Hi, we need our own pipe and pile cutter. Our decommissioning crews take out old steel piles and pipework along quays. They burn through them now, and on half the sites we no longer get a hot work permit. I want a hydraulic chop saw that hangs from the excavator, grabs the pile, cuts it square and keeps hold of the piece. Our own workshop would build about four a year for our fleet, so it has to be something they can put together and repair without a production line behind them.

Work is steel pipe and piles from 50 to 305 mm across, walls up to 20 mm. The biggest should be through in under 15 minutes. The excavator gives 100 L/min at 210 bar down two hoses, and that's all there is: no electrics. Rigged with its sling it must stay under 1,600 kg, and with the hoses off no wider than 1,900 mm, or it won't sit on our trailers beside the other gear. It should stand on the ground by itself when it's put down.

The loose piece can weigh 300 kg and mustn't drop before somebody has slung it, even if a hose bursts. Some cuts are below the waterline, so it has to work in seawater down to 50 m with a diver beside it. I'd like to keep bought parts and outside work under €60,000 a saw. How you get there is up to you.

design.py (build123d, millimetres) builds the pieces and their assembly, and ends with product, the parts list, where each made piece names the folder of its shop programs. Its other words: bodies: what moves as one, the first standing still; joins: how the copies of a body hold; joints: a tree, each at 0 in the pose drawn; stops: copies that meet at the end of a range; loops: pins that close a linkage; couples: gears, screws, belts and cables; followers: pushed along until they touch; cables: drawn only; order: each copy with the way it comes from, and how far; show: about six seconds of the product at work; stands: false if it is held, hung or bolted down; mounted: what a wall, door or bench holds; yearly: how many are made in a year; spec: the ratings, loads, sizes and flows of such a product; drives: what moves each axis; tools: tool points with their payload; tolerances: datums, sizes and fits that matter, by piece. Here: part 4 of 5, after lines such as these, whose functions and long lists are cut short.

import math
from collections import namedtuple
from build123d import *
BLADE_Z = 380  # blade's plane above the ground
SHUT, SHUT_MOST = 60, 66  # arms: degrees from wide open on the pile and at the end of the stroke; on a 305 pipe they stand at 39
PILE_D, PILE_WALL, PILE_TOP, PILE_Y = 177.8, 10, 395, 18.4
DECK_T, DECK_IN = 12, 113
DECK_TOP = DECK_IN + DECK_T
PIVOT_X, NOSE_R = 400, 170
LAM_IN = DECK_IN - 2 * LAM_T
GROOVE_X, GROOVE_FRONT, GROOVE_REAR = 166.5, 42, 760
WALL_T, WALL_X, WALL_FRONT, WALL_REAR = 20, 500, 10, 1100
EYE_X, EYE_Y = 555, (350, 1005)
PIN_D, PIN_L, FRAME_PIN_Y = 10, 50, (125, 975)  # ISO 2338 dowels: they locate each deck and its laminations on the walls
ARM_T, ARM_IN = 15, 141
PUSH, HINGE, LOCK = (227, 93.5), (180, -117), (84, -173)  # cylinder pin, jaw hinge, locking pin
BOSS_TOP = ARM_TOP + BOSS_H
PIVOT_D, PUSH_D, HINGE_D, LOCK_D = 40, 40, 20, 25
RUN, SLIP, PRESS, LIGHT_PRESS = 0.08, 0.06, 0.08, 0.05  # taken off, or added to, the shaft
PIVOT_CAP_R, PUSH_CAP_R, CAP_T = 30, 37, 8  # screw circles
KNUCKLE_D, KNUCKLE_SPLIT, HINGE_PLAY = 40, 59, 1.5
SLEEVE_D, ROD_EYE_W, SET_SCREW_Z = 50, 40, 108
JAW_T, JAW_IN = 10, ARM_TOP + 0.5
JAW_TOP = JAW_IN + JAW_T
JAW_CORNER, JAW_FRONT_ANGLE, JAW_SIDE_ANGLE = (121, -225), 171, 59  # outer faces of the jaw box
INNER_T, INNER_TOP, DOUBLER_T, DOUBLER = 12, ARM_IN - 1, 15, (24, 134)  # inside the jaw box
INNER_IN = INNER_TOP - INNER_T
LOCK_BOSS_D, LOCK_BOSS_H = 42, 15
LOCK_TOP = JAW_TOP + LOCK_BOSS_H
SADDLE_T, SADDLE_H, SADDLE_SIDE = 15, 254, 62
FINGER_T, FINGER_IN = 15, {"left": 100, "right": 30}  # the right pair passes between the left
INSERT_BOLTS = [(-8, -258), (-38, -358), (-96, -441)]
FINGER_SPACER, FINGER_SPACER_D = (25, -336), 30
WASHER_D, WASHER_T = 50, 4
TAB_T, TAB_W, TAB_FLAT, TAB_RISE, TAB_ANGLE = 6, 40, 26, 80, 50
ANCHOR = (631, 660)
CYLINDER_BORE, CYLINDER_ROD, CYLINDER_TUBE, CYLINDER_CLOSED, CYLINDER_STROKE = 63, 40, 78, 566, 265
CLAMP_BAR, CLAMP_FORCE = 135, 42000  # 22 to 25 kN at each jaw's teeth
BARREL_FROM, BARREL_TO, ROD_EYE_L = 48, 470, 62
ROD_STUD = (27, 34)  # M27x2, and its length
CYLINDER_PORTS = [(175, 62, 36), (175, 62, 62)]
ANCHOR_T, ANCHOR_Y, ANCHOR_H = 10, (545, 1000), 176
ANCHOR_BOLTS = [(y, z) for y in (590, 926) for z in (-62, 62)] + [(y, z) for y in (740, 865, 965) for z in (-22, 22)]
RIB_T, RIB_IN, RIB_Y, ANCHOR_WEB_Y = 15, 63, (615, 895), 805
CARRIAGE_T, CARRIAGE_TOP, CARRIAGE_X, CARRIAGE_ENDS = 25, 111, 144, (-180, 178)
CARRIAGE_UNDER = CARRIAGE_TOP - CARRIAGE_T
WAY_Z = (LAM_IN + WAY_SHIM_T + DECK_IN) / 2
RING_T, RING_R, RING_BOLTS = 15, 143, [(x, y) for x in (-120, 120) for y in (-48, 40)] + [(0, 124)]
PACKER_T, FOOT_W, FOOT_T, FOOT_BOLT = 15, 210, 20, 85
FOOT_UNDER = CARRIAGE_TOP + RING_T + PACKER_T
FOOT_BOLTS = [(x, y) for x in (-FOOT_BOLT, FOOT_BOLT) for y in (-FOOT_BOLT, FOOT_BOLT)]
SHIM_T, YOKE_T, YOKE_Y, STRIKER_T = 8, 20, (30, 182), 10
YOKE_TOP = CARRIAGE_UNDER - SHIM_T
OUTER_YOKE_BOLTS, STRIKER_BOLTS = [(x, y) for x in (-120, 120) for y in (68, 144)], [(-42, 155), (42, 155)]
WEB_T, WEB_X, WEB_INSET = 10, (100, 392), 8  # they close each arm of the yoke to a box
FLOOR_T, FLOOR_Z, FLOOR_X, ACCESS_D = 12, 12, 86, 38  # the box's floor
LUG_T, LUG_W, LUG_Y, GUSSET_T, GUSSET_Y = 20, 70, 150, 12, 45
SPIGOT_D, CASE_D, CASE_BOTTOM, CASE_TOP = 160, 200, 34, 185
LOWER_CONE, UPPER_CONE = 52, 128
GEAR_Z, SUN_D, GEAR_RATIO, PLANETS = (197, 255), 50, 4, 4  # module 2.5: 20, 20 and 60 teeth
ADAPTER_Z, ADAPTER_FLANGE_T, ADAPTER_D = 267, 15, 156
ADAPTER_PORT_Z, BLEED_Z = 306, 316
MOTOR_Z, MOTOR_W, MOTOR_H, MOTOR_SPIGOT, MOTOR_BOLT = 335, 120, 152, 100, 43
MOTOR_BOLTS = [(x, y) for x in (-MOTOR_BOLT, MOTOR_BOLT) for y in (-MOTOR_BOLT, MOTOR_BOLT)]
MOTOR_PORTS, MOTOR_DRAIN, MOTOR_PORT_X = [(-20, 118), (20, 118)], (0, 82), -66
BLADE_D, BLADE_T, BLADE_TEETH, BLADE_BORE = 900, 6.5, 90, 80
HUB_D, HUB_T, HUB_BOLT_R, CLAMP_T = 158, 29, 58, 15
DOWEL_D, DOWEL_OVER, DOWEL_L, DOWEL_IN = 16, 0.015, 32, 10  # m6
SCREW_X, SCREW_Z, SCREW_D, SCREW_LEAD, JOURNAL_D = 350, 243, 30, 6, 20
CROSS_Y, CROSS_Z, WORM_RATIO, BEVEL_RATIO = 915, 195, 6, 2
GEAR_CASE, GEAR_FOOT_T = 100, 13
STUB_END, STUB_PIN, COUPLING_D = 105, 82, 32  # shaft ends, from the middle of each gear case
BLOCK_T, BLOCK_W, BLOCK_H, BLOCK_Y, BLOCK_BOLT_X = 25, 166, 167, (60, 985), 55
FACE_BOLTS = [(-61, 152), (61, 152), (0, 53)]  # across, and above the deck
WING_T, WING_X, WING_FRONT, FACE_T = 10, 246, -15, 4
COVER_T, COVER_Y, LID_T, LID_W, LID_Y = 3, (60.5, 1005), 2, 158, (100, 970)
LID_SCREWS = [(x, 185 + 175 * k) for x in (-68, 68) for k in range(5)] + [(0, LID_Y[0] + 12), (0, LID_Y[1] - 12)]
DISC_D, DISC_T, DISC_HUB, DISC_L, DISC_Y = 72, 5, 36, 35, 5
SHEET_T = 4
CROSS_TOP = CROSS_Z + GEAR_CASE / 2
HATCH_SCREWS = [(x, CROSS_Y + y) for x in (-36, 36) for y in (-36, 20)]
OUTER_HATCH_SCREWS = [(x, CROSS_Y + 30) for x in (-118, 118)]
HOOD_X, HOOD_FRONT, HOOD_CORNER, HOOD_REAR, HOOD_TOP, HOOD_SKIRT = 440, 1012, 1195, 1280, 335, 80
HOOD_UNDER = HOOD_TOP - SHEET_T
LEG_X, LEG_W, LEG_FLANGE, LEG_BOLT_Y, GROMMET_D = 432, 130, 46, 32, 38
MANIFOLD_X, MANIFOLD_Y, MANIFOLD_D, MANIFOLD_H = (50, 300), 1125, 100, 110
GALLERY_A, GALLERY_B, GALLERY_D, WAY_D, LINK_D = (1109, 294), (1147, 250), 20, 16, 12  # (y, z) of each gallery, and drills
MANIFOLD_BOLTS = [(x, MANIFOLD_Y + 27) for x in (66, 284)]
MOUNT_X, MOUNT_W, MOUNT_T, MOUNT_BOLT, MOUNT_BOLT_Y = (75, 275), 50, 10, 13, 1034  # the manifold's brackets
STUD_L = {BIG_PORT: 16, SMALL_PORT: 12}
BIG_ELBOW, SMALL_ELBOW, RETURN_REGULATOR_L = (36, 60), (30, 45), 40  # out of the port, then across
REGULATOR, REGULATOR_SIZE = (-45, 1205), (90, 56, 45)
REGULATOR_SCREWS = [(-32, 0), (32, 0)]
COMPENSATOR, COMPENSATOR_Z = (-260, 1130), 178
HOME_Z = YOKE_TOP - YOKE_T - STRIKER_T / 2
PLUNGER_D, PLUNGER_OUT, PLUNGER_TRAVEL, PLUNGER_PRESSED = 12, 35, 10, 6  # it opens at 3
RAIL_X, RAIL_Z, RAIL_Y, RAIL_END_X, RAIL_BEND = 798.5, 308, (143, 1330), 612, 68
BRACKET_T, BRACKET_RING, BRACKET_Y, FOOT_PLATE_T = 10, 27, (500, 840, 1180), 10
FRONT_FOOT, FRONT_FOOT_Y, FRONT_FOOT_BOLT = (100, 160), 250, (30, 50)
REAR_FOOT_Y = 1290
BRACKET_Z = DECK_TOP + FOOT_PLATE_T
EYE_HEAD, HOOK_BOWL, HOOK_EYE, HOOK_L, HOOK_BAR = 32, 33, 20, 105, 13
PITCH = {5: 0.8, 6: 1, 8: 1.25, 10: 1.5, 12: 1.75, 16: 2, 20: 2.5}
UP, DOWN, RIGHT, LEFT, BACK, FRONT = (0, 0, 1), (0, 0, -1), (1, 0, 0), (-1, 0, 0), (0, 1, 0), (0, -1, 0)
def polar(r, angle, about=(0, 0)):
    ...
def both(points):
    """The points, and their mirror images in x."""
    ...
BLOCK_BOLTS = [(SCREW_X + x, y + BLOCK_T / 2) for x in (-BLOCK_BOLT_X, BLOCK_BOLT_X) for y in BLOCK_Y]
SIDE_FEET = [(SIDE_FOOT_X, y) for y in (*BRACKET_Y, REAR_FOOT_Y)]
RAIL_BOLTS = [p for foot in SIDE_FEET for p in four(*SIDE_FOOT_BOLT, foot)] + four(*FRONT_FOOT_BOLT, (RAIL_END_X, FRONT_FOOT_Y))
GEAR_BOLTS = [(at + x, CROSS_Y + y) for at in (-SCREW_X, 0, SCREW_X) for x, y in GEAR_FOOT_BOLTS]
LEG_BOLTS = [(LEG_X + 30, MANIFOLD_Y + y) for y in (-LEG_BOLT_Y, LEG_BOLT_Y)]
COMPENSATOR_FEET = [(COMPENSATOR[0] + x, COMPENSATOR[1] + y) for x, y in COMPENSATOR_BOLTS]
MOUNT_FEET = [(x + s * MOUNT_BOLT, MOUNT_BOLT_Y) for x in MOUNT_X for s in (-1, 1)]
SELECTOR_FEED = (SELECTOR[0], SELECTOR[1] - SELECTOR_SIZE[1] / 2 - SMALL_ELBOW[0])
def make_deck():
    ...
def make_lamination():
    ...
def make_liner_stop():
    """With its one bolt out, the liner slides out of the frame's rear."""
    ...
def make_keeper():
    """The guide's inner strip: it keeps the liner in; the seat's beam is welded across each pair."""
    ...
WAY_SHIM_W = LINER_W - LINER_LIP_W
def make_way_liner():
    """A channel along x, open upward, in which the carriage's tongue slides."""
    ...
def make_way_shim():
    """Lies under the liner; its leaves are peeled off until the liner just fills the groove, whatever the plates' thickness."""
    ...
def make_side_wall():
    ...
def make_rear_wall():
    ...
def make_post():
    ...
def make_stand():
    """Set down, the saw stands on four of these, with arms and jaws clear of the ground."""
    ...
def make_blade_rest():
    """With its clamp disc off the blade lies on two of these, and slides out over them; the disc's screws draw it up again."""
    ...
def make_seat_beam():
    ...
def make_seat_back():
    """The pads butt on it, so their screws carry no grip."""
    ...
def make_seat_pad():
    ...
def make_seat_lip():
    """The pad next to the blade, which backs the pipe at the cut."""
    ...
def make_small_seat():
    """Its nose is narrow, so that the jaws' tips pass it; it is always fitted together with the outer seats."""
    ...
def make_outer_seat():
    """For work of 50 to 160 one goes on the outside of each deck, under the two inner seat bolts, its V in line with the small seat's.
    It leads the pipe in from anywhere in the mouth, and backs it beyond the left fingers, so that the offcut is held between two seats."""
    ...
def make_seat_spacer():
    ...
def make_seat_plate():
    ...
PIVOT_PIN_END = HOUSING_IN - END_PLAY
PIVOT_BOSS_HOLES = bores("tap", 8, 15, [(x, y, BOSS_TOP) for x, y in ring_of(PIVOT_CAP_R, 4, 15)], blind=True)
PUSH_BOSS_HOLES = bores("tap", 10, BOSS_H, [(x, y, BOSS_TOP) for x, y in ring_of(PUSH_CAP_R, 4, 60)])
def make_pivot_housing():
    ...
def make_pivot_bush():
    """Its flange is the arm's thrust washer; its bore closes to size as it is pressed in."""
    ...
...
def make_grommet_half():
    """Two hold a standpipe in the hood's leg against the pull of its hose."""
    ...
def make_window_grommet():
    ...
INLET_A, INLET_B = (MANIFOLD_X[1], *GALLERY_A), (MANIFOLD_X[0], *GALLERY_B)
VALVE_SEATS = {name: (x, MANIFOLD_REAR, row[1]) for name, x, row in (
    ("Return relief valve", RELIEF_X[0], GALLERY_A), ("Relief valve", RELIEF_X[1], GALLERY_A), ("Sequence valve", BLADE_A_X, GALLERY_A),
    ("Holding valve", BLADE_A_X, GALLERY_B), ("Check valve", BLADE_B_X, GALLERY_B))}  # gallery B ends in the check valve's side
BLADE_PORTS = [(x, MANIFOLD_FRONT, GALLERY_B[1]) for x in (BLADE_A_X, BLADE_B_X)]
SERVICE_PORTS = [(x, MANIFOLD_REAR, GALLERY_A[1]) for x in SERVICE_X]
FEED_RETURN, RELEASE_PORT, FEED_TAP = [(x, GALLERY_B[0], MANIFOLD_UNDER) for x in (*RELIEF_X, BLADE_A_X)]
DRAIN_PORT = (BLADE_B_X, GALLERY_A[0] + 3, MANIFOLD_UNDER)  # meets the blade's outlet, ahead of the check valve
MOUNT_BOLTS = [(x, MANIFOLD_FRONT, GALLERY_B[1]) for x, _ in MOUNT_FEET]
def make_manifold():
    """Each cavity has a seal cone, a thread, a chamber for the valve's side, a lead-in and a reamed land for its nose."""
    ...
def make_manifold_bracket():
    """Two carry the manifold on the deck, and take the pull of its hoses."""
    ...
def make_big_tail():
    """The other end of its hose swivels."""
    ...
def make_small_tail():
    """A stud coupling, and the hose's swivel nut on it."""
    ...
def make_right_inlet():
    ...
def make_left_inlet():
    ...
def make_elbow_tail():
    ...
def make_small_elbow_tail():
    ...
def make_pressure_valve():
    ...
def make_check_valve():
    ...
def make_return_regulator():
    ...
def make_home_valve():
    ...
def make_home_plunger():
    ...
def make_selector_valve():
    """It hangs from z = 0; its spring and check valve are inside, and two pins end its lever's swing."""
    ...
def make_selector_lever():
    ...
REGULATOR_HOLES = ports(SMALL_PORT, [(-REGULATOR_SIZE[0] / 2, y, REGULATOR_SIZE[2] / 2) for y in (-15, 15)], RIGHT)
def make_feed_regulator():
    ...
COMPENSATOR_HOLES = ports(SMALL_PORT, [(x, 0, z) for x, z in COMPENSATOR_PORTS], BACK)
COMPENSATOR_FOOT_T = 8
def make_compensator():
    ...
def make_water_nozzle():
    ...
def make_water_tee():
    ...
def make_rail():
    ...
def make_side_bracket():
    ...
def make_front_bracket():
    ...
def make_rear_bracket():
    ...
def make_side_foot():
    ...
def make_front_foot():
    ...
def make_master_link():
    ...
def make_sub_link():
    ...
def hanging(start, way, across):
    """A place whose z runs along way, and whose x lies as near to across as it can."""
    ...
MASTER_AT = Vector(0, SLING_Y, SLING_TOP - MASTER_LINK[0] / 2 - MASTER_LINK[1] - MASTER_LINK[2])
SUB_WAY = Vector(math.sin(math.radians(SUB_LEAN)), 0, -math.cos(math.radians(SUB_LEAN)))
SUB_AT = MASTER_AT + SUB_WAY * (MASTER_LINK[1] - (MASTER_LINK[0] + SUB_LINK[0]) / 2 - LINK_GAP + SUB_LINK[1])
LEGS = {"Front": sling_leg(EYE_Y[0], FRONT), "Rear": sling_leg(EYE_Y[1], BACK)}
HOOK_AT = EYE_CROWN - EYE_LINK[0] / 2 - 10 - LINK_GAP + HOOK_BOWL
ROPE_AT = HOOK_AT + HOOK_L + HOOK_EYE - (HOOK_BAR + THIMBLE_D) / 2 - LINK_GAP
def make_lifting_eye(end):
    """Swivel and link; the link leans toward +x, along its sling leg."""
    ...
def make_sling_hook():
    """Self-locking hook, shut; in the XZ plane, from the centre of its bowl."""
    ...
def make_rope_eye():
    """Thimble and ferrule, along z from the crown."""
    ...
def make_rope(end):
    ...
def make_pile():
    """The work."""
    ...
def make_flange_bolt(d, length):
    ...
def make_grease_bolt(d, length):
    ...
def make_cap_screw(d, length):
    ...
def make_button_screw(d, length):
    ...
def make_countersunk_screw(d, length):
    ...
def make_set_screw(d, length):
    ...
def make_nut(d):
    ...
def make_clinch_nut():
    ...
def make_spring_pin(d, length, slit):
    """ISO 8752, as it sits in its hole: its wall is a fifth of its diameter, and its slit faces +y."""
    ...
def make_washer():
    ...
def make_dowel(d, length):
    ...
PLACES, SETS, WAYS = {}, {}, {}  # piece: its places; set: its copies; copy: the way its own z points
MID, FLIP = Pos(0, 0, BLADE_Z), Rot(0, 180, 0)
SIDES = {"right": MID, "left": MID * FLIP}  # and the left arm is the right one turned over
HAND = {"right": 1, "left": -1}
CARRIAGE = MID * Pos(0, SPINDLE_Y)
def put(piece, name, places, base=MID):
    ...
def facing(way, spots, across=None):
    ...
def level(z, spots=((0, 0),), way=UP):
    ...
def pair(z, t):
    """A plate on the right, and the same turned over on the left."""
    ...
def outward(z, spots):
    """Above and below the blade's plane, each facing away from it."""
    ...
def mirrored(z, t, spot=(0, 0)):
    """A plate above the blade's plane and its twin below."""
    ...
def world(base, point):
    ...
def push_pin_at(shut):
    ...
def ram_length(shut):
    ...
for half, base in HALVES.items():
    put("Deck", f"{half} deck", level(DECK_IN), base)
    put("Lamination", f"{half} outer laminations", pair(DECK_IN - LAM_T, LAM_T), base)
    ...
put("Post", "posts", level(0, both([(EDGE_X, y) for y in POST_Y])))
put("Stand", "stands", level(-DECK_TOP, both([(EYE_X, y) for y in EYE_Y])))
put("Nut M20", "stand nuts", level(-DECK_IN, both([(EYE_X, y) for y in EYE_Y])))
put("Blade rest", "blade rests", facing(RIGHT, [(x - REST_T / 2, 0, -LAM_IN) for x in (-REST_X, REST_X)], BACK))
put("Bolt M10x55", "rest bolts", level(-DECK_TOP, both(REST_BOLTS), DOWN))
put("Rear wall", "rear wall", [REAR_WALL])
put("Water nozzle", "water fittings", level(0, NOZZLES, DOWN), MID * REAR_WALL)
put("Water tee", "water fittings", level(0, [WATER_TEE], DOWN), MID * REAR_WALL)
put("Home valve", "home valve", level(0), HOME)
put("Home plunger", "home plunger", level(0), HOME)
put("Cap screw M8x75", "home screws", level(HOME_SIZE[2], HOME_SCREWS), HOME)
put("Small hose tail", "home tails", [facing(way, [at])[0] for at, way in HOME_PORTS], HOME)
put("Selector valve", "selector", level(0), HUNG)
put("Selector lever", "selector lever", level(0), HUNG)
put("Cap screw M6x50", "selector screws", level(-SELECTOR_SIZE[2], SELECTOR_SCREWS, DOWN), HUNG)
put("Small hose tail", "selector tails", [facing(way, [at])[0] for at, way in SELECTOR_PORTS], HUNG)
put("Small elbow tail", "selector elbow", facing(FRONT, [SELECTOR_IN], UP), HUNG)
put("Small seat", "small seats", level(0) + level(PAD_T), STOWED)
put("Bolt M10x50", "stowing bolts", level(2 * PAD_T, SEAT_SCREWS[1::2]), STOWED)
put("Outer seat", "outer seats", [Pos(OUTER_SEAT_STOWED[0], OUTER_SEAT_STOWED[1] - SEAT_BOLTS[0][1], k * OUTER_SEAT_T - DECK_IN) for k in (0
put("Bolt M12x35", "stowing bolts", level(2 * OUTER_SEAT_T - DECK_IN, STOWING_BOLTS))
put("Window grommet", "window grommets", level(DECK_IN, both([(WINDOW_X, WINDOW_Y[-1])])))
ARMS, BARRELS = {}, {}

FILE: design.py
for side, base in SIDES.items():
    s = HAND[side]
    put("Side wall", f"{side} wall", facing(RIGHT, [(WALL_X - WALL_T / 2, 0, 0)], BACK), base)
    put("Anchor plate", f"{side} anchor plate", facing(RIGHT, [(ANCHOR_FACE - ANCHOR_T, 0, 0)], BACK), base)
    put("Anchor rib", f"{side} anchor ribs", mirrored(RIB_IN, RIB_T), base)
    put("Anchor web", f"{side} anchor web", facing(FRONT, [(ANCHOR_FACE, ANCHOR_WEB_Y + ANCHOR_T / 2, 0)], RIGHT), base)
    put("Bolt M16x30", f"{side} anchor bolts", facing(RIGHT, [(ANCHOR_FACE, y, z) for y, z in ANCHOR_BOLTS]), base)
    put("Anchor sleeve", f"{side} anchor sleeves", outward(ROD_EYE_W / 2 + 0.5, [ANCHOR]), base)
    put("Anchor pin", f"{side} anchor pin", level(-ANCHOR_PIN_L / 2, [ANCHOR]), base)
    put("Pin washer", f"{side} anchor washers", outward(ANCHOR_PIN_L / 2, [ANCHOR]), base)
    put("Bolt M12x25", f"{side} anchor pin bolts", outward(ANCHOR_PIN_L / 2 + WASHER_T, [ANCHOR]), base)

    barrel = BARRELS[side] = base * facing(UP, [(*ANCHOR, 0)], push_pin_at(SHUT) - Vector(*ANCHOR))[0]
    put(f"{side.title()} barrel", f"{side} barrel", [Pos()], barrel)
    put(f"{side.title()} rod", f"{side} rod", [Pos(ram_length(SHUT) - CYLINDER_CLOSED, 0)], barrel)
    put(f"{side.title()} rod eye", f"{side} rod", [Pos(ram_length(SHUT), 0)], barrel)
    put("Small hose tail", f"{side} barrel tails", facing(LEFT, [(x, y, s * z) for x, y, z in CYLINDER_PORTS]), barrel)

    arm = ARMS[side] = base * Pos(PIVOT_X, 0) * Rot(0, 0, -SHUT)
    put("Arm plate", f"{side} arm plates", mirrored(ARM_IN, ARM_T), arm)
    put("Pivot boss", f"{side} pivot bosses", outward(0, [(0, 0)]), arm)
    put("Push boss", f"{side} push bosses", outward(0, [PUSH]), arm)
    put("Arm knuckle", f"{side} arm knuckles", [Pos(*HINGE) * Rot(0, 0, -10) * at for at in outward(KNUCKLE_SPLIT + 0.5, [(0, 0)])], arm)
    put("Pivot pin", f"{side} pivot pins", outward(0, [(0, 0)]), arm)
    put("Cap screw M8x20", f"{side} pivot screws",
        [end * at for end in outward(BOSS_TOP + CAP_T, [(0, 0)]) for at in level(0, [h.at[:2] for h in PIVOT_BOSS_HOLES])], arm)
    put("Pin washer", f"{side} pivot washers", level(PIVOT_PIN_END, way=DOWN) + level(-PIVOT_PIN_END), arm)
    put("Grease bolt", f"{side} pivot bolts", level(PIVOT_PIN_END - WASHER_T, way=DOWN) + level(WASHER_T - PIVOT_PIN_END), arm)
    push = arm * Pos(*PUSH) * Rot(0, 0, -25)
    put("Push sleeve", f"{side} push sleeves", outward(ROD_EYE_W / 2 + 0.5, [(0, 0)]), push)
    put("Push pin", f"{side} push pin", level(-PUSH_PIN_L / 2), push)
    put("Button screw M5x6", f"{side} sleeve screws",
        facing(RIGHT, [((PUSH_D - WELD_PLAY) / 2 + 6, 0, z) for z in (-SET_SCREW_Z, SET_SCREW_Z)]), push)
    put("Push cap", f"{side} push caps", outward(BOSS_TOP, [PUSH]), arm)
    put("Cap screw M10x20", f"{side} cap screws", [end * at for end in outward(BOSS_TOP + WASHER_T, [PUSH])
                                                   for at in level(0, [h.at[:2] for h in PUSH_BOSS_HOLES])], arm)
    put("Cap screw M10x25", f"{side} cap screws", outward(BOSS_TOP + WASHER_T + CAP_T, [PUSH]), arm)

    hinge = arm * Pos(*HINGE) * Rot(0, 0, -10)
    put("Jaw box", f"{side} jaw box", [Pos()], arm)
    for hand, at in zip(("Right", "Left"), mirrored(JAW_IN, JAW_T)):
        put(f"{hand} hand cheek", f"{side} jaw cheeks", [at], arm)
    put("Inner cheek", f"{side} inner cheeks", mirrored(INNER_IN, INNER_T), arm)
    put("Jaw doubler", f"{side} doubler", facing(JAW_INWARD, [(*jaw_line(-JAW_T, 0, 0)[0], 0)], (*polar(1, JAW_FRONT_ANGLE), 0)), arm)
    put("Jaw knuckle", f"{side} jaw knuckle", level(-KNUCKLE_SPLIT), hinge)
    put("Hinge pin", f"{side} hinge pin", level(-JAW_TOP), hinge)
    put("Button screw M8x8", f"{side} hinge screws", facing(RIGHT, [(KNUCKLE_D / 2, 0, z) for z in (-SET_SCREW_Z, SET_SCREW_Z)]), hinge)
    put("Cap screw M10x12", f"{side} hinge screws", facing(RIGHT, [((HINGE_D - WELD_PLAY) / 2 + 12, 0, 0)]), hinge)
    lock = MID * Pos(*world(arm, (*LOCK, 0))[:2]) * Rot(0, 0, 90 - s * 8)
    put("Lock boss", f"{side} lock bosses", outward(JAW_TOP, [(0, 0)])[::s], lock)
    put("Lock pin", f"{side} lock pin", level(LOCK_TOP - LOCK_PIN_L), lock)
    put("Lock tab", f"{side} lock tab", level(LOCK_TOP), lock)
    put("Tab screw M10x20", f"{side} tab screw", level(LOCK_TOP + TAB_T), lock)
    put("Cap screw M6x12", f"{side} lock screw", facing(LEFT, [(-LOCK_BOSS_D / 2, 0, LOCK_TOP - LOCK_BOSS_H / 2)]), lock)
    put("Saddle", f"{side} saddle", [Pos()], arm)
    put("Saddle bolt M12x40", f"{side} saddle bolts", facing(JAW_OUT, saddle_spots(SADDLE_T)), arm)
    inner, outer = FINGER_IN[side], FINGER_IN[side] + FINGER_T
    put("Finger", f"{side} fingers", mirrored(inner, FINGER_T), arm)
    put("Wide spacer" if side == "left" else "Narrow spacer", f"{side} finger spacer", level(-inner, [FINGER_SPACER]), arm)
    put("Bolt M16x40", f"{side} spacer bolts", outward(outer, [FINGER_SPACER]), arm)
    put("Insert", f"{side} inserts", mirrored(inner, FINGER_T), arm)
    for top in (outer, -inner):  # the bolts' heads are up, their nuts below
        way, under = (UP, DOWN)[::s], top - FINGER_T
        put("Insert washer", f"{side} insert washers", level(s * top, INSERT_BOLTS, way[0]) + level(s * under, INSERT_BOLTS, way[1]), arm)
        put("Bolt M12x40", f"{side} insert bolts", level(s * (top + WASHER_T), INSERT_BOLTS, way[0]), arm)
        put("Nut M12", f"{side} insert nuts", level(s * (under - WASHER_T), INSERT_BOLTS, way[1]), arm)

    put("Way liner", "liners", facing((-s, 0, 0), [(s * GROOVE_X, (GROOVE_FRONT + GROOVE_REAR) / 2, WAY_Z)], (0, s, 0)))
    put("Way shim", "way shims", level(LAM_IN, [(s * (GROOVE_X - WAY_SHIM_W / 2), (GROOVE_FRONT + GROOVE_REAR) / 2)]))
    put("Yoke web", "webs", facing(FRONT, [(s * sum(WEB_X) / 2, y, FLOOR_Z + FLOOR_T)
                                           for y in (YOKE_Y[0] + WEB_INSET + WEB_T, YOKE_Y[1] - WEB_INSET)], RIGHT), CARRIAGE)
    put("Feed stop", "feed stops", [pair(FLOOR_Z, FLOOR_T)[s < 0]], CARRIAGE)
    put("Nut lug", "lugs", facing(FRONT, [(s * SCREW_X, LUG_Y + LUG_T, SCREW_Z)], RIGHT), CARRIAGE)
    put("Lug gusset", "gussets", facing(RIGHT, [(s * SCREW_X - GUSSET_T / 2, 0, YOKE_TOP)], BACK), CARRIAGE)
    put(f"{side.title()} jack nut", f"{side} nut", facing(BACK, [(s * SCREW_X, LUG_Y + LUG_T + NUT_FLANGE_T, SCREW_Z)], RIGHT), CARRIAGE)
    for hand, way in (("right", RIGHT), ("left", LEFT)):
        put("Nut plate", f"nut plates at the {hand}", facing(FRONT, [(s * SCREW_X, LUG_Y, SCREW_Z)], way), CARRIAGE)
    for x, z in NUT_SCREWS:
        put("Cap screw M6x40", f"nut screws at the {'right' if x > 0 else 'left'}",
            facing(BACK, [(s * SCREW_X + x, LUG_Y + LUG_T + NUT_FLANGE_T, SCREW_Z + z)]), CARRIAGE)
    feed = MID * Pos(s * SCREW_X, 0)
    put(f"{side.title()} jack case", f"{side} jack", [Pos(0, CROSS_Y, CROSS_Z)], feed)
    put(f"{side.title()} jack screw", f"{side} screw", facing(FRONT, [(0, CROSS_Y, SCREW_Z)]), feed)
    put(f"{side.title()} jack worm", f"{side} worm", facing((s, 0, 0), [(0, CROSS_Y, CROSS_Z)], UP), feed)
    put("Cross shaft", f"{side} cross shaft", facing((s, 0, 0), [(s * COUPLING_FROM, CROSS_Y, CROSS_Z)], UP))
    put("Spring pin", "cross pins", level(CROSS_Z - CROSS_PIN_L / 2, [(s * x, CROSS_Y) for x in (STUB_PIN, SCREW_X - STUB_PIN)]))
    for end, y in zip(("front", "rear"), BLOCK_Y):
        put("End block", f"{side} {end} block", facing(FRONT, [(0, y + BLOCK_T, DECK_TOP)], RIGHT), feed)
    put("Screw bush", f"{side} screw bush", facing(BACK, [(0, BLOCK_Y[0], SCREW_Z)]), feed)
    put(f"{side.title()} wing", "wings", level(DECK_TOP + BLOCK_H / 2))
    put("Face plate", "face plates", facing(FRONT, [(0, WING_Y, DECK_TOP)], RIGHT), feed)
    for x, z in FACE_BOLTS:
        put("Bolt M12x35", "upper face bolts" if x else "lower face bolts", facing(FRONT, [(x, WING_Y - FACE_T, DECK_TOP + z)]), feed)
    put("Cap screw M6x25", "bush screws", facing(FRONT, [(x, WING_Y - FACE_T, DECK_TOP + z) for x, z in BUSH_SCREWS]), feed)
    for shaft, at in (("front", facing(BACK, [(0, DISC_Y, SCREW_Z)], UP)),
                      ("side", facing((-s, 0, 0), [(s * (STUB_END + 10 + DISC_BORE_Z), CROSS_Y, CROSS_Z)], UP))):
        put("Telltale disc", f"{side} {shaft} disc", at, feed)
        put("Set screw M6x8", f"{side} {shaft} disc screw", facing(RIGHT, [((JOURNAL_D - RUN) / 2 + 8, 0, DISC_SCREW_Z)]), feed * at[0])
    put("Feed cover", f"{side} cover", level(DECK_TOP), feed)
    put("Cover side", f"{side} cover side", level(DECK_TOP), feed)
    put("Cap screw M8x16", f"{side} cover screws",
        [at for k in (-1, 1) for at in facing((k, 0, 0), [(k * COVER_X, y, DECK_TOP + z) for y, z in COVER_SCREWS])], feed)
    put("Feed lid", "lids", level(DECK_TOP + COVER_H), feed)
    put("Clinch nut M6", f"{side} lid nuts", level(DECK_TOP + BLOCK_H, LID_SCREWS, DOWN), feed)
    put("Button screw M6x10", "lid screws", level(DECK_TOP + COVER_H + LID_T, LID_SCREWS), feed)

    put("Hood leg", "hood legs", [Pos(0, MANIFOLD_Y) * Rot(0, 0, 90 - 90 * s)])
    for end, way in (("front", FRONT), ("rear", BACK)):
        put("Grommet half", f"{end} grommet halves", facing((s, 0, 0), [(s * LEG_X, *(GALLERY_A if s > 0 else GALLERY_B))], way))
    put("Guard rail", f"{side} rail", [Pos(0, 0, RAIL_Z) * Rot(0, 90 - 90 * s, 0)])
    put("Side bracket", f"{side} side brackets", facing((0, -s, 0), [(0, y + s * BRACKET_T / 2, BRACKET_Z) for y in BRACKET_Y], (s, 0, 0)))
    for end in ("Front", "Rear"):
        put(f"{end} bracket", f"{side} end brackets", facing(RIGHT, [(s * RAIL_END_X - BRACKET_T / 2, 0, BRACKET_Z)], BACK))
    put("Front foot", f"{side} feet", level(DECK_TOP, [(s * RAIL_END_X, FRONT_FOOT_Y)]))
    put("Side foot", f"{side} feet", level(DECK_TOP, [(s * x, y) for x, y in (SIDE_FEET[-1], *SIDE_FEET[:-1])]))

    put("Sub link", "sling", [hanging((s * SUB_AT.X, SUB_AT.Y, SUB_AT.Z), (s * SUB_WAY.X, 0, SUB_WAY.Z), BACK)])
    for y, (end, line) in zip(EYE_Y, LEGS.items()):
        way, start = Vector(s * line.X, line.Y, line.Z), Vector(s * EYE_X, y, DECK_TOP + EYE_HEAD)
        leg = hanging(start, way, UP)
        put(f"{end} lifting eye", "lifting eyes", facing(UP, [(s * EYE_X, y, DECK_TOP)], (way.X, way.Y, 0)))
        put("Sling hook", "sling", [leg * Pos(0, 0, HOOK_AT)])
        put("Rope eye", "sling", [leg * Pos(0, 0, ROPE_AT) * Rot(0, 0, 90), hanging(start + way, -way, (-s * SUB_WAY.Z, 0, SUB_WAY.X))])
        put(f"{end} rope", "ropes", [leg * Pos(0, 0, ROPE_AT)])

put("Master link", "sling", [Pos(MASTER_AT)])
put("Nut M20", "eye nuts", level(DECK_IN, both([(EYE_X, y) for y in EYE_Y]), DOWN))
for x, y in both(RAIL_BOLTS):
    name = "last rail bolts" if y > REAR_FOOT_Y else "bolts under the inlets" if abs(y - MANIFOLD_Y) < 40 else "rail bolts"
    put("Bolt M12x25", name, level(BRACKET_Z, [(x, y)]))
put("Pile", "pile", level(-BLADE_Z, [(0, PILE_Y)]))

put("Carriage", "carriage", level(CARRIAGE_UNDER), CARRIAGE)
put("Yoke shim", "shim", level(YOKE_TOP), CARRIAGE)
put("Yoke", "yoke", level(YOKE_TOP - YOKE_T), CARRIAGE)
put("Striker", "striker", level(HOME_Z - STRIKER_T / 2), CARRIAGE)
put("Bolt M16x50", "yoke bolts", level(YOKE_TOP - YOKE_T, OUTER_YOKE_BOLTS, DOWN), CARRIAGE)
put("Bolt M16x60", "yoke bolts", level(HOME_Z - STRIKER_T / 2, STRIKER_BOLTS, DOWN), CARRIAGE)
put("Carriage ring", "ring", level(CARRIAGE_TOP), CARRIAGE)
put("Bolt M12x35", "ring bolts", level(CARRIAGE_TOP + RING_T, RING_BOLTS), CARRIAGE)
put("Foot packer", "packer", level(FOOT_UNDER - PACKER_T), CARRIAGE)

put("Foot screw", "foot bolts", level(FOOT_TOP, FOOT_BOLTS), CARRIAGE)
put("Spindle housing", "housing", level(0), CARRIAGE)
put("Spindle foot", "foot", level(FOOT_UNDER), CARRIAGE)
put("Gear pin", "gear pins", [facing(UP, [(x, y, FOOT_TOP - GEAR_PIN_IN)], (x, y, 0))[0] for x, y in GEAR_PINS], CARRIAGE)  # slits face the load
for end, at in (("lower", level(LOWER_CUP, way=DOWN)), ("upper", level(UPPER_CUP))):
    put("Bearing cup", f"{end} cup", at, CARRIAGE)
    put("Bearing cone", f"{end} cone", at, CARRIAGE)
put("Spindle seal", "seal", level(CASE_BOTTOM), CARRIAGE)
put("Spindle", "spindle", level(0), CARRIAGE)
put("Seal sleeve", "seal sleeve", level(HUB_TOP), CARRIAGE)
put("Lock nut", "lock nut", level(UPPER_CONE), CARRIAGE)
put("Planet carrier", "carrier", level(0), CARRIAGE)
put("Ring gear", "ring gear", level(0), CARRIAGE)
put("Sun gear", "sun", level(0), CARRIAGE)
put("Motor adapter", "adapter", level(0), CARRIAGE)
for name, (_, z) in O_RINGS.items():
    put(f"{name} O-ring", f"{name.lower()} o-ring", level(z), CARRIAGE)
put("Bleed plug", "bleed plug", facing(RIGHT, [(ADAPTER_D / 2 - 0.5, 0, BLEED_Z)]), CARRIAGE)
put("Cap screw M10x140", "case screws", level(ADAPTER_Z + ADAPTER_FLANGE_T, CASE_SCREWS), CARRIAGE)
put("Blade motor", "blade motor", level(MOTOR_Z), CARRIAGE)
put("Blade motor shaft", "blade motor shaft", level(MOTOR_Z), CARRIAGE)
put("Motor screw M12x160", "motor screws", level(MOTOR_Z + MOTOR_BOLT_SEAT, MOTOR_BOLTS), CARRIAGE)
put("Big hose tail", "motor tails", facing(LEFT, [(MOTOR_PORT_X, y, MOTOR_Z + z) for y, z in MOTOR_PORTS]), CARRIAGE)
put("Small hose tail", "motor tails", facing(LEFT, [(MOTOR_PORT_X, MOTOR_DRAIN[0], MOTOR_Z + MOTOR_DRAIN[1])]), CARRIAGE)
put("Taper hose tail", "motor tails", facing(BACK, [(0, ADAPTER_D / 2, ADAPTER_PORT_Z)]), CARRIAGE)
put("Blade", "blade", level(0), CARRIAGE)
put("Clamp disc", "clamp disc", level(-BLADE_T / 2 - CLAMP_T), CARRIAGE)
put("Drive dowel", "dowels", level(-BLADE_T / 2 - DOWEL_IN, HUB_DOWELS), CARRIAGE)
put("Bolt M16x40", "blade bolts", level(-BLADE_T / 2 - CLAMP_T, HUB_BOLTS, DOWN), CARRIAGE)

CROSS = MID * Pos(0, CROSS_Y, CROSS_Z)
FEED_MOTOR = CROSS * facing(BACK, [(0, GEAR_CASE / 2, 0)], RIGHT)[0]
put("Bevel case", "bevel case", level(0), CROSS)
put("Bevel shaft", "bevel shaft", facing(RIGHT, [(0, 0, 0)], UP), CROSS)
put("Bevel pinion", "pinion", facing(BACK, [(0, 0, 0)], RIGHT), CROSS)
put("Feed motor", "feed motor", level(0), FEED_MOTOR)
put("Feed motor shaft", "feed motor shaft", level(0), FEED_MOTOR)
put("Cap screw M8x25", "feed motor screws", level(FEED_MOTOR_FLANGE, FEED_MOTOR_BOLTS), FEED_MOTOR)
put("Small hose tail", "feed motor tails", facing(LEFT, [h.at for h in FEED_MOTOR_HOLES]), FEED_MOTOR)
put("Bolt M12x25", "gear bolts", level(DECK_TOP + GEAR_FOOT_T, GEAR_BOLTS))
put("Bolt M12x50", "block bolts", level(LAM_IN, both(BLOCK_BOLTS), DOWN))
put("Cross wall", "cross wall", level(DECK_TOP))
put("Cross lid", "cross lid", level(CROSS_TOP))
put("Cross hatch", "hatch", level(CROSS_TOP + SHEET_T))
put("Bolt M8x20", "hatch bolts", level(CROSS_TOP + 2 * SHEET_T, HATCH_SCREWS))
put("Clinch nut M6", "hatch nuts", level(CROSS_TOP, OUTER_HATCH_SCREWS, DOWN))
put("Bolt M6x16", "hatch bolts", level(CROSS_TOP + 2 * SHEET_T, OUTER_HATCH_SCREWS))
put("Compensator", "compensator", level(COMPENSATOR_Z, [COMPENSATOR]))
put("Small hose tail", "compensator tail", facing(FRONT, [(*COMPENSATOR, COMPENSATOR_Z)]))
put("Small hose tail", "oil line tails", facing(FRONT, [h.at for h in COMPENSATOR_HOLES[1:]]), MID * Pos(*COMPENSATOR, COMPENSATOR_Z))
for name, x, holes in (("bevel", 0, BEVEL_OIL_HOLES), ("right jack", SCREW_X, RIGHT_JACK_HOLES), ("left jack", -SCREW_X, LEFT_JACK_HOLES)):
    put("Small hose tail", f"{name} tails", [facing(-Vector(h.along), [h.at])[0] for h in holes], CROSS * Pos(x, 0))
put("Bolt M10x20", "compensator bolts", level(DECK_TOP + COMPENSATOR_FOOT_T, COMPENSATOR_FEET))
put("Bolt M10x16", "leg bolts", level(DECK_TOP + SHEET_T, both(LEG_BOLTS)))
put("Hood", "hood", level(HOOD_TOP))
put("Edge trim", "trim", level(HOOD_TOP))
put("Bolt M8x20", "hood bolts", level(HOOD_TOP, both(HOOD_SCREWS)))
put("Nut M8", "hood nuts", level(HOOD_UNDER - SHEET_T, both(HOOD_SCREWS), DOWN))
put("Manifold", "manifold", level(0))
put("Bolt M10x16", "manifold bolts", level(HOOD_TOP, MANIFOLD_BOLTS))
put("Elbow hose tail", "elbows", facing(FRONT, BLADE_PORTS, UP))
put("Small hose tail", "service tails", facing(BACK, SERVICE_PORTS))
put("Return regulator", "return regulator", facing(DOWN, [FEED_RETURN], LEFT))
for name, at, way in (("drain tail", DRAIN_PORT, FRONT), ("feed tail", FEED_TAP, BACK),
                      ("release tail", RELEASE_PORT, Vector(*SELECTOR_FEED) - Vector(*RELEASE_PORT[:2])),
                      ("return tail", Vector(FEED_RETURN) + Vector(DOWN) * RETURN_REGULATOR_L, LEFT)):
    put("Small elbow tail", name, facing(DOWN, [at], way))
for name, at in VALVE_SEATS.items():
    put(name, "cartridges", facing(BACK, [at]))
put("Manifold bracket", "manifold brackets", level(0, [(x, 0) for x in MOUNT_X]))
put("Bolt M10x25", "bracket bolts", facing(FRONT, [(x, y - MOUNT_T, z) for x, y, z in MOUNT_BOLTS]))
put("Bolt M10x20", "bracket feet bolts", level(DECK_TOP + MOUNT_T, MOUNT_FEET))
put("Right inlet", "inlets", facing(RIGHT, [INLET_A]))
put("Left inlet", "inlets", facing(LEFT, [INLET_B]))
put("Feed regulator", "regulator", level(HOOD_TOP, [REGULATOR]))
put("Small hose tail", "regulator tails", facing(LEFT, [h.at for h in REGULATOR_HOLES]), MID * Pos(*REGULATOR, HOOD_TOP))
put("Clinch nut M6", "regulator nuts", level(-SHEET_T, REGULATOR_SCREWS, DOWN), MID * Pos(*REGULATOR, HOOD_TOP))
put("Cap screw M6x55", "regulator screws", level(REGULATOR_SIZE[2], REGULATOR_SCREWS), MID * Pos(*REGULATOR, HOOD_TOP))


def copies(piece, shape):
    return [place * shape for place in PLACES[piece]]


if __name__ == "__main__":
    assembly = Compound(children=[
        *copies("Deck", make_deck()),  # Deck
        *copies("Lamination", make_lamination()),  # Lamination
        *copies("Liner stop", make_liner_stop()),  # Liner stop
        *copies("Keeper", make_keeper()),  # Keeper
        *copies("Pivot housing", make_pivot_housing()),  # Pivot housing
        *copies("Pivot bush", make_pivot_bush()),  # Pivot bush
        *copies("Seat beam", make_seat_beam()),  # Seat beam
        *copies("Seat back", make_seat_back()),  # Seat back
        *copies("Seat pad", make_seat_pad()),  # Seat pad
        *copies("Seat spacer", make_seat_spacer()),  # Seat spacer
        *copies("Seat lip", make_seat_lip()),  # Seat lip
        *copies("Seat plate", make_seat_plate()),  # Seat plate
        *copies("Post", make_post()),  # Post
        *copies("Stand", make_stand()),  # Stand
        *copies("Blade rest", make_blade_rest()),  # Blade rest
        *copies("Rear wall", make_rear_wall()),  # Rear wall
        *copies("Water nozzle", make_water_nozzle()),  # Water nozzle
        *copies("Water tee", make_water_tee()),  # Water tee
        *copies("Home valve", make_home_valve()),  # Home valve
        *copies("Home plunger", make_home_plunger()),  # Home plunger
        *copies("Selector valve", make_selector_valve()),  # Selector valve
        *copies("Selector lever", make_selector_lever()),  # Selector lever
        *copies("Small hose tail", make_small_tail()),  # Small hose tail
        *copies("Small seat", make_small_seat()),  # Small seat
        *copies("Outer seat", make_outer_seat()),  # Outer seat
        *copies("Window grommet", make_window_grommet()),  # Window grommet
        *copies("Side wall", make_side_wall()),  # Side wall
        *copies("Anchor plate", make_anchor_plate()),  # Anchor plate
        *copies("Anchor rib", make_anchor_rib()),  # Anchor rib
        *copies("Anchor web", make_anchor_web()),  # Anchor web
        *copies("Anchor sleeve", make_anchor_sleeve()),  # Anchor sleeve
        *copies("Anchor pin", make_anchor_pin()),  # Anchor pin
        *copies("Pin washer", make_pin_washer()),  # Pin washer
        *copies("Right barrel", make_right_barrel()),  # Right barrel
        *copies("Right rod", make_cylinder_rod()),  # Right rod
        *copies("Right rod eye", make_rod_eye()),  # Right rod eye
        *copies("Arm plate", make_arm_plate()),  # Arm plate
        *copies("Pivot boss", make_pivot_boss()),  # Pivot boss
        *copies("Push boss", make_push_boss()),  # Push boss
        *copies("Arm knuckle", make_arm_knuckle()),  # Arm knuckle
        *copies("Pivot pin", make_pivot_pin()),  # Pivot pin
        *copies("Push sleeve", make_push_sleeve()),  # Push sleeve
        *copies("Push pin", make_push_pin()),  # Push pin
        *copies("Push cap", make_push_cap()),  # Push cap
        *copies("Jaw box", make_jaw_box()),  # Jaw box
        *copies("Right hand cheek", make_right_hand_cheek()),  # Right hand cheek
        *copies("Left hand cheek", make_left_hand_cheek()),  # Left hand cheek
        *copies("Inner cheek", make_inner_cheek()),  # Inner cheek
        *copies("Jaw doubler", make_jaw_doubler()),  # Jaw doubler
        *copies("Lock boss", make_lock_boss()),  # Lock boss
        *copies("Jaw knuckle", make_jaw_knuckle()),  # Jaw knuckle
        *copies("Hinge pin", make_hinge_pin()),  # Hinge pin
        *copies("Lock pin", make_lock_pin()),  # Lock pin
        *copies("Lock tab", make_lock_tab()),  # Lock tab
        *copies("Saddle", make_saddle()),  # Saddle
        *copies("Finger", make_finger()),  # Finger
        *copies("Narrow spacer", make_narrow_spacer()),  # Narrow spacer
        *copies("Insert", make_insert()),  # Insert
        *copies("Insert washer", make_pin_washer()),  # Insert washer
        *copies("Way liner", make_way_liner()),  # Way liner
        *copies("Way shim", make_way_shim()),  # Way shim
        *copies("Yoke web", make_yoke_web()),  # Yoke web
        *copies("Feed stop", make_feed_stop()),  # Feed stop
        *copies("Nut plate", make_nut_plate()),  # Nut plate
        *copies("Nut lug", make_nut_lug()),  # Nut lug
        *copies("Lug gusset", make_lug_gusset()),  # Lug gusset
        *copies("Right jack nut", make_jack_nut()),  # Right jack nut
        *copies("Right jack case", make_right_jack_case()),  # Right jack case
        *copies("Right jack screw", make_jack_screw()),  # Right jack screw
        *copies("Right jack worm", make_jack_worm()),  # Right jack worm
        *copies("Cross shaft", make_cross_shaft()),  # Cross shaft
        *copies("Spring pin", make_spring_pin(CROSS_PIN_D, CROSS_PIN_L, 0.7)),  # Spring pin
        *copies("End block", make_end_block()),  # End block
        *copies("Screw bush", make_screw_bush()),  # Screw bush
        *copies("Right wing", make_right_wing()),  # Right wing
        *copies("Face plate", make_face_plate()),  # Face plate
        *copies("Telltale disc", make_telltale_disc()),  # Telltale disc
        *copies("Feed cover", make_feed_cover()),  # Feed cover
        *copies("Cover side", make_cover_side()),  # Cover side
        *copies("Feed lid", make_feed_lid()),  # Feed lid
        *copies("Hood leg", make_hood_leg()),  # Hood leg
        *copies("Grommet half", make_grommet_half()),  # Grommet half
        *copies("Guard rail", make_rail()),  # Guard rail
        *copies("Side bracket", make_side_bracket()),  # Side bracket
        *copies("Front bracket", make_front_bracket()),  # Front bracket
        *copies("Rear bracket", make_rear_bracket()),  # Rear bracket
        *copies("Front foot", make_front_foot()),  # Front foot
        *copies("Side foot", make_side_foot()),  # Side foot
        *copies("Sub link", make_sub_link()),  # Sub link
        *copies("Front lifting eye", make_lifting_eye("Front")),  # Front lifting eye
        *copies("Sling hook", make_sling_hook()),  # Sling hook
        *copies("Rope eye", make_rope_eye()),  # Rope eye
        *copies("Front rope", make_rope("Front")),  # Front rope
        *copies("Rear lifting eye", make_lifting_eye("Rear")),  # Rear lifting eye
        *copies("Rear rope", make_rope("Rear")),  # Rear rope
        *copies("Left barrel", make_left_barrel()),  # Left barrel
        *copies("Left rod", make_cylinder_rod()),  # Left rod
        *copies("Left rod eye", make_rod_eye()),  # Left rod eye
        *copies("Wide spacer", make_wide_spacer()),  # Wide spacer
        *copies("Left jack nut", make_jack_nut()),  # Left jack nut
        *copies("Left jack case", make_left_jack_case()),  # Left jack case
        *copies("Left jack screw", make_jack_screw()),  # Left jack screw
        *copies("Left jack worm", make_jack_worm()),  # Left jack worm
        *copies("Left wing", make_left_wing()),  # Left wing
        *copies("Master link", make_master_link()),  # Master link
        *copies("Pile", make_pile()),  # Pile
        *copies("Carriage", make_carriage()),  # Carriage
        *copies("Yoke shim", make_yoke_shim()),  # Yoke shim
        *copies("Yoke", make_yoke()),  # Yoke
        *copies("Striker", make_striker()),  # Striker
        *copies("Carriage ring", make_carriage_ring()),  # Carriage ring
        *copies("Foot packer", make_foot_packer()),  # Foot packer
        *copies("Spindle housing", make_spindle_housing()),  # Spindle housing
        *copies("Spindle foot", make_spindle_foot()),  # Spindle foot
        *copies("Gear pin", make_spring_pin(PIN_D, PIN_L, 1.5)),  # Gear pin
        *copies("Bearing cup", make_bearing_cup()),  # Bearing cup
        *copies("Bearing cone", make_bearing_cone()),  # Bearing cone
        *copies("Spindle seal", make_spindle_seal()),  # Spindle seal
        *copies("Spindle", make_spindle()),  # Spindle
        *copies("Seal sleeve", make_seal_sleeve()),  # Seal sleeve
        *copies("Lock nut", make_lock_nut()),  # Lock nut
        *copies("Planet carrier", make_planet_carrier()),  # Planet carrier
        *copies("Ring gear", make_ring_gear()),  # Ring gear
        *copies("Sun gear", make_sun_gear()),  # Sun gear
        *copies("Motor adapter", make_motor_adapter()),  # Motor adapter
        *copies("Gear O-ring", make_o_ring("Gear")),  # Gear O-ring
        *copies("Adapter O-ring", make_o_ring("Adapter")),  # Adapter O-ring
        *copies("Motor O-ring", make_o_ring("Motor")),  # Motor O-ring
        *copies("Bleed plug", make_bleed_plug()),  # Bleed plug
        *copies("Blade motor", make_blade_motor()),  # Blade motor
        *copies("Blade motor shaft", make_blade_motor_shaft()),  # Blade motor shaft
        *copies("Big hose tail", make_big_tail()),  # Big hose tail
        *copies("Taper hose tail", make_small_tail()),  # Taper hose tail
        *copies("Blade", make_blade()),  # Blade
        *copies("Clamp disc", make_clamp_disc()),  # Clamp disc
        *copies("Drive dowel", make_dowel(DOWEL_D + DOWEL_OVER, DOWEL_L)),  # Drive dowel
        *copies("Bevel case", make_bevel_case()),  # Bevel case
        *copies("Bevel shaft", make_bevel_shaft()),  # Bevel shaft
        *copies("Bevel pinion", make_bevel_pinion()),  # Bevel pinion
        *copies("Feed motor", make_feed_motor()),  # Feed motor
        *copies("Feed motor shaft", make_feed_motor_shaft()),  # Feed motor shaft
        *copies("Cross wall", make_cross_wall()),  # Cross wall
        *copies("Cross lid", make_cross_lid()),  # Cross lid
        *copies("Cross hatch", make_cross_hatch()),  # Cross hatch
        *copies("Compensator", make_compensator()),  # Compensator
        *copies("Hood", make_hood()),  # Hood
        *copies("Edge trim", make_edge_trim()),  # Edge trim
        *copies("Manifold", make_manifold()),  # Manifold
        *copies("Elbow hose tail", make_elbow_tail()),  # Elbow hose tail
        *copies("Small elbow tail", make_small_elbow_tail()),  # Small elbow tail
        *copies("Manifold bracket", make_manifold_bracket()),  # Manifold bracket
        *copies("Sequence valve", make_pressure_valve()),  # Sequence valve
        *copies("Holding valve", make_pressure_valve()),  # Holding valve
        *copies("Relief valve", make_pressure_valve()),  # Relief valve
        *copies("Return relief valve", make_pressure_valve()),  # Return relief valve
        *copies("Check valve", make_check_valve()),  # Check valve
        *copies("Return regulator", make_return_regulator()),  # Return regulator
        *copies("Right inlet", make_right_inlet()),  # Right inlet
        *copies("Left inlet", make_left_inlet()),  # Left inlet
        *copies("Feed regulator", make_feed_regulator()),  # Feed regulator
        *copies("Bolt M6x16", make_flange_bolt(6, 16)),  # Bolt M6x16
        *copies("Bolt M8x20", make_flange_bolt(8, 20)),  # Bolt M8x20
        *copies("Bolt M10x16", make_flange_bolt(10, 16)),  # Bolt M10x16
        *copies("Bolt M10x20", make_flange_bolt(10, 20)),  # Bolt M10x20
        *copies("Bolt M10x25", make_flange_bolt(10, 25)),  # Bolt M10x25
        *copies("Bolt M10x45", make_flange_bolt(10, 45)),  # Bolt M10x45
        *copies("Bolt M10x50", make_flange_bolt(10, 50)),  # Bolt M10x50
        *copies("Bolt M10x55", make_flange_bolt(10, 55)),  # Bolt M10x55
        *copies("Bolt M12x25", make_flange_bolt(12, 25)),  # Bolt M12x25
        *copies("Bolt M12x35", make_flange_bolt(12, 35)),  # Bolt M12x35
        *copies("Bolt M12x40", make_flange_bolt(12, 40)),  # Bolt M12x40
        *copies("Bolt M12x45", make_flange_bolt(12, 45)),  # Bolt M12x45
        *copies("Bolt M12x50", make_flange_bolt(12, 50)),  # Bolt M12x50
        *copies("Bolt M12x70", make_flange_bolt(12, 70)),  # Bolt M12x70
        *copies("Bolt M16x30", make_flange_bolt(16, 30)),  # Bolt M16x30
        *copies("Bolt M16x40", make_flange_bolt(16, 40)),  # Bolt M16x40
        *copies("Bolt M16x50", make_flange_bolt(16, 50)),  # Bolt M16x50
        *copies("Bolt M16x60", make_flange_bolt(16, 60)),  # Bolt M16x60
        *copies("Button screw M5x6", make_button_screw(5, 6)),  # Button screw M5x6
        *copies("Button screw M6x10", make_button_screw(6, 10)),  # Button screw M6x10
        *copies("Button screw M8x8", make_button_screw(8, 8)),  # Button screw M8x8
        *copies("Button screw M8x45", make_button_screw(8, 45)),  # Button screw M8x45
        *copies("Cap screw M6x12", make_cap_screw(6, 12)),  # Cap screw M6x12
        *copies("Cap screw M6x25", make_cap_screw(6, 25)),  # Cap screw M6x25
        *copies("Cap screw M6x40", make_cap_screw(6, 40)),  # Cap screw M6x40
        *copies("Cap screw M6x50", make_cap_screw(6, 50)),  # Cap screw M6x50
        *copies("Cap screw M6x55", make_cap_screw(6, 55)),  # Cap screw M6x55
        *copies("Cap screw M8x16", make_cap_screw(8, 16)),  # Cap screw M8x16
        *copies("Cap screw M8x20", make_cap_screw(8, 20)),  # Cap screw M8x20
        *copies("Cap screw M8x25", make_cap_screw(8, 25)),  # Cap screw M8x25
        *copies("Cap screw M8x75", make_cap_screw(8, 75)),  # Cap screw M8x75
        *copies("Cap screw M10x12", make_cap_screw(10, 12)),  # Cap screw M10x12
        *copies("Cap screw M10x20", make_cap_screw(10, 20)),  # Cap screw M10x20
        *copies("Cap screw M10x25", make_cap_screw(10, 25)),  # Cap screw M10x25
        *copies("Cap screw M10x140", make_cap_screw(10, 140)),  # Cap screw M10x140
        *copies("Clinch nut M6", make_clinch_nut()),  # Clinch nut M6
        *copies("Countersunk screw M10x20", make_countersunk_screw(10, 20)),  # Countersunk screw M10x20
        *copies("Countersunk screw M10x50", make_countersunk_screw(10, 50)),  # Countersunk screw M10x50
        *copies("Dowel", make_dowel(PIN_D, PIN_L)),  # Dowel
        *copies("Foot screw", make_cap_screw(16, 70)),  # Foot screw
        *copies("Grease bolt", make_grease_bolt(12, 25)),  # Grease bolt
        *copies("Motor screw M12x160", make_cap_screw(12, 160)),  # Motor screw M12x160
        *copies("Nut M8", make_nut(8)),  # Nut M8
        *copies("Nut M12", make_nut(12)),  # Nut M12
        *copies("Nut M20", make_nut(20)),  # Nut M20
        *copies("Saddle bolt M12x40", make_flange_bolt(12, 40)),  # Saddle bolt M12x40
        *copies("Set screw M6x8", make_set_screw(6, 8)),  # Set screw M6x8
        *copies("Tab screw M10x20", make_button_screw(10, 20)),  # Tab screw M10x20
        *copies("Washer M20", make_washer()),  # Washer M20
    ])


# ================================================================ product
S355, S235, WEAR, CHROME_MOLY = "structural steel S355", "mild steel S235", "wear steel 450 HB", "alloy steel 42CrMo4"
A4, BRONZE, ACETAL = "stainless steel 316", "phosphor bronze", "acetal (POM)"
YELLOW, RED, OXIDE, BRIGHT = "#f0dc3c paint", "#c8322d paint", "#a0452b paint", "stainless steel"


def of(*names):
    return [copy for name in names for copy in SETS[name]]


def one(name, k=0):
    return SETS[name][k]


def threads(holes):
    return [{"male": False, "d": h.d, "pitch": h.pitch, "from": list(h.at), "to": list(Vector(h.at) + Vector(h.along) * h.depth)}
            for h in holes if h.kind == "tap"]


def male(d, pitch, start, end):
    return [{"male": True, "d": d, "pitch": pitch, "from": [0, 0, start], "to": [0, 0, end]}]


def rod_thread(pin_x):
    return {"d": ROD_STUD[0], "pitch": 2, "from": [pin_x - ROD_EYE_L, 0, 0], "to": [pin_x - ROD_EYE_L + ROD_STUD[1], 0, 0]}


def made(material, finish, *names):
    return {name: {"folder": name.lower().replace(" ", "_"), "material": material, "finish": finish} for name in names}


def bought(name, finish, grams, material="steel", **more):
    return {"bought": name, "material": material, "finish": finish, "grams": grams, **more}


def fitting(name, size, grams):
    return bought(name, "zinc steel", grams, A4, threads=male(*size, 0, -STUD_L[size]))


def screws():
    """Every screw is named for its kind and size. Bolts have a locking patch, nuts a nylon ring; socket screws go in with threadlocker."""
    standard = {"Button screw": "ISO7380", "Tab screw": "ISO7380", "Cap screw": "ISO4762", "Motor screw": "ISO4762", "Countersunk screw": "ISO10642",
                "Set screw": "ISO4026"}
    grades = {"Bolt": ("A4-80", BRIGHT, A4), "Saddle bolt": ("class 10.9, zinc flake", "zinc steel", "steel, class 10.9")}
    for name in PLACES:
        kind, _, size = name.rpartition(" ")
        if kind in standard:
            yield name, {"bought": f"{standard[kind]} {size}", "material": A4, "finish": {"Tab screw": RED, "Motor screw": YELLOW}.get(kind, BRIGHT)}
        elif kind in grades:
            (d, length), (grade, finish, material) = map(int, size[1:].split("x")), grades[kind]
            yield name, bought(f"hex flange bolt M{d} x {length}, {grade}, DIN 6921, with locking patch", finish,
                               round(0.0062 * d * d * (length + 2.2 * d)), material, threads=male(d, PITCH[d], 0, -length))
        elif kind == "Nut" and size[1:].isdigit():
            yield name, {"bought": f"ISO7040 {size}", "material": A4, "finish": BRIGHT}


CYLINDER = (f"hydraulic cylinder {CYLINDER_BORE}/{CYLINDER_ROD} x {CYLINDER_STROKE}, 210 bar, bushed eyes with nipples for {PUSH_D} mm pins, "
            f"with valve block: twin pilot-operated check 4:1, reducing valve set to {CLAMP_BAR} bar")
JACK = f"worm gearbox screw jack 25 kN, {WORM_RATIO}:1, with lead screw Tr{SCREW_D}x{SCREW_LEAD} and bronze nut, oil-filled, with port M14x1.5"
BEVEL = f"bevel gearbox {BEVEL_RATIO}:1, through shaft 20, hollow input 16, oil-filled, with two ports M14x1.5"
# 11 kN on each of the four meshes: 1,180 MPa on the flanks and 230 MPa at the roots, at the rated 4,400 N m
PLANETARY = f"planetary gear stage {GEAR_RATIO}:1, 5,000 N m, case-hardened, {PLANETS} planets, dowelled ring {CASE_D}, for splines 65x24 and 40x18"
BLADE_MOTOR = "orbital hydraulic motor 400 cm3, 210 bar, 100 L/min, splined shaft DIN 5480 W40x2x18"
FEED_MOTOR_NAME = "orbital hydraulic motor 12.5 cm3, keyed shaft 16, with case check valves and cross-port relief valve set to 50 bar"
SELECTOR_VALVE = ("leak-free hydraulic rotary selector valve, 3 ports, shut in its middle position, lever sprung to the middle, "
                  "with reverse check, 40 L/min, 250 bar")

HOME_VALVE = f"plunger-operated hydraulic valve, normally shut, spring return, stroke {PLUNGER_TRAVEL}, with reverse check, 40 L/min, 250 bar"
BEARING = "taper roller bearing 30214, 70 x 125 x 26.25"
SLING = "four-leg wire rope sling 11 mm, 3 t, with master link, sub-links and self-locking hooks"

PIECES = {
    **made(S355, YELLOW, "Deck", "Lamination", "Keeper", "Liner stop", "Side wall", "Rear wall", "Post", "Seat beam", "Seat back", "Seat plate",
           "Pivot housing", "Arm plate", "Pivot boss", "Push boss", "Push cap", "Push sleeve", "Arm knuckle", "Jaw knuckle", "Jaw box", "Jaw doubler",
           "Right hand cheek", "Left hand cheek", "Inner cheek", "Lock boss", "Saddle", "Wide spacer", "Narrow spacer", "Anchor plate", "Anchor rib",
           "Anchor web", "Anchor sleeve", "Carriage", "Carriage ring", "Foot packer", "Yoke", "Yoke shim", "Striker", "Nut lug", "Lug gusset",
           "Spindle housing", "Spindle foot", "Motor adapter", "End block", "Telltale disc", "Side bracket", "Front bracket", "Rear bracket",
           "Side foot", "Front foot", "Stand", "Yoke web", "Feed stop", "Manifold bracket"),
    **made(S235, YELLOW, "Right wing", "Left wing", "Face plate", "Cross wall", "Cross lid", "Cross hatch", "Hood", "Hood leg", "Guard rail"),
    **made(WEAR, YELLOW, "Finger", "Small seat", "Outer seat"),
    **made(S235, RED, "Lock tab"),
    **made(WEAR, RED, "Insert"),
    **made(A4, BRIGHT, "Seat spacer", "Pin washer", "Hinge pin", "Cross shaft", "Manifold", "Feed cover", "Cover side", "Feed lid", "Nut plate"),
    **made(S355, OXIDE, "Insert washer"),
    **made(CHROME_MOLY, OXIDE, "Pivot pin"),
    **made(CHROME_MOLY, "nickel", "Push pin", "Lock pin", "Anchor pin"),
    **made(CHROME_MOLY, YELLOW, "Spindle", "Clamp disc"),
    **made(BRONZE, "bronze", "Pivot bush", "Screw bush"),
    **made(ACETAL, "white plastic", "Seat pad", "Seat lip", "Way liner", "Blade rest"),
    **{f"{side} {part}": entry for side in ("Right", "Left") for part, entry in {
        "barrel": bought(f"{CYLINDER}, {side.lower()} hand", YELLOW, 12000),
        "rod": bought(f"{CYLINDER}, {side.lower()} hand", "chrome", 5300, "steel, hard chromed",
                      threads=[{"male": True, **rod_thread(CYLINDER_CLOSED)}]),
        "rod eye": bought(f"{CYLINDER}, {side.lower()} hand", YELLOW, 660, threads=[{"male": False, **rod_thread(0)}]),
        "jack case": bought(JACK, "grey paint", 8500, "ductile iron"),
        "jack screw": bought(JACK, BRIGHT, 6100, A4),
        "jack worm": bought(JACK, "ground steel", 600),
        "jack nut": bought(JACK, "bronze", 420, BRONZE)}.items()},
    "Bevel case": bought(BEVEL, "grey paint", 7500, "ductile iron"),
    "Bevel shaft": bought(BEVEL, "ground steel", 980),
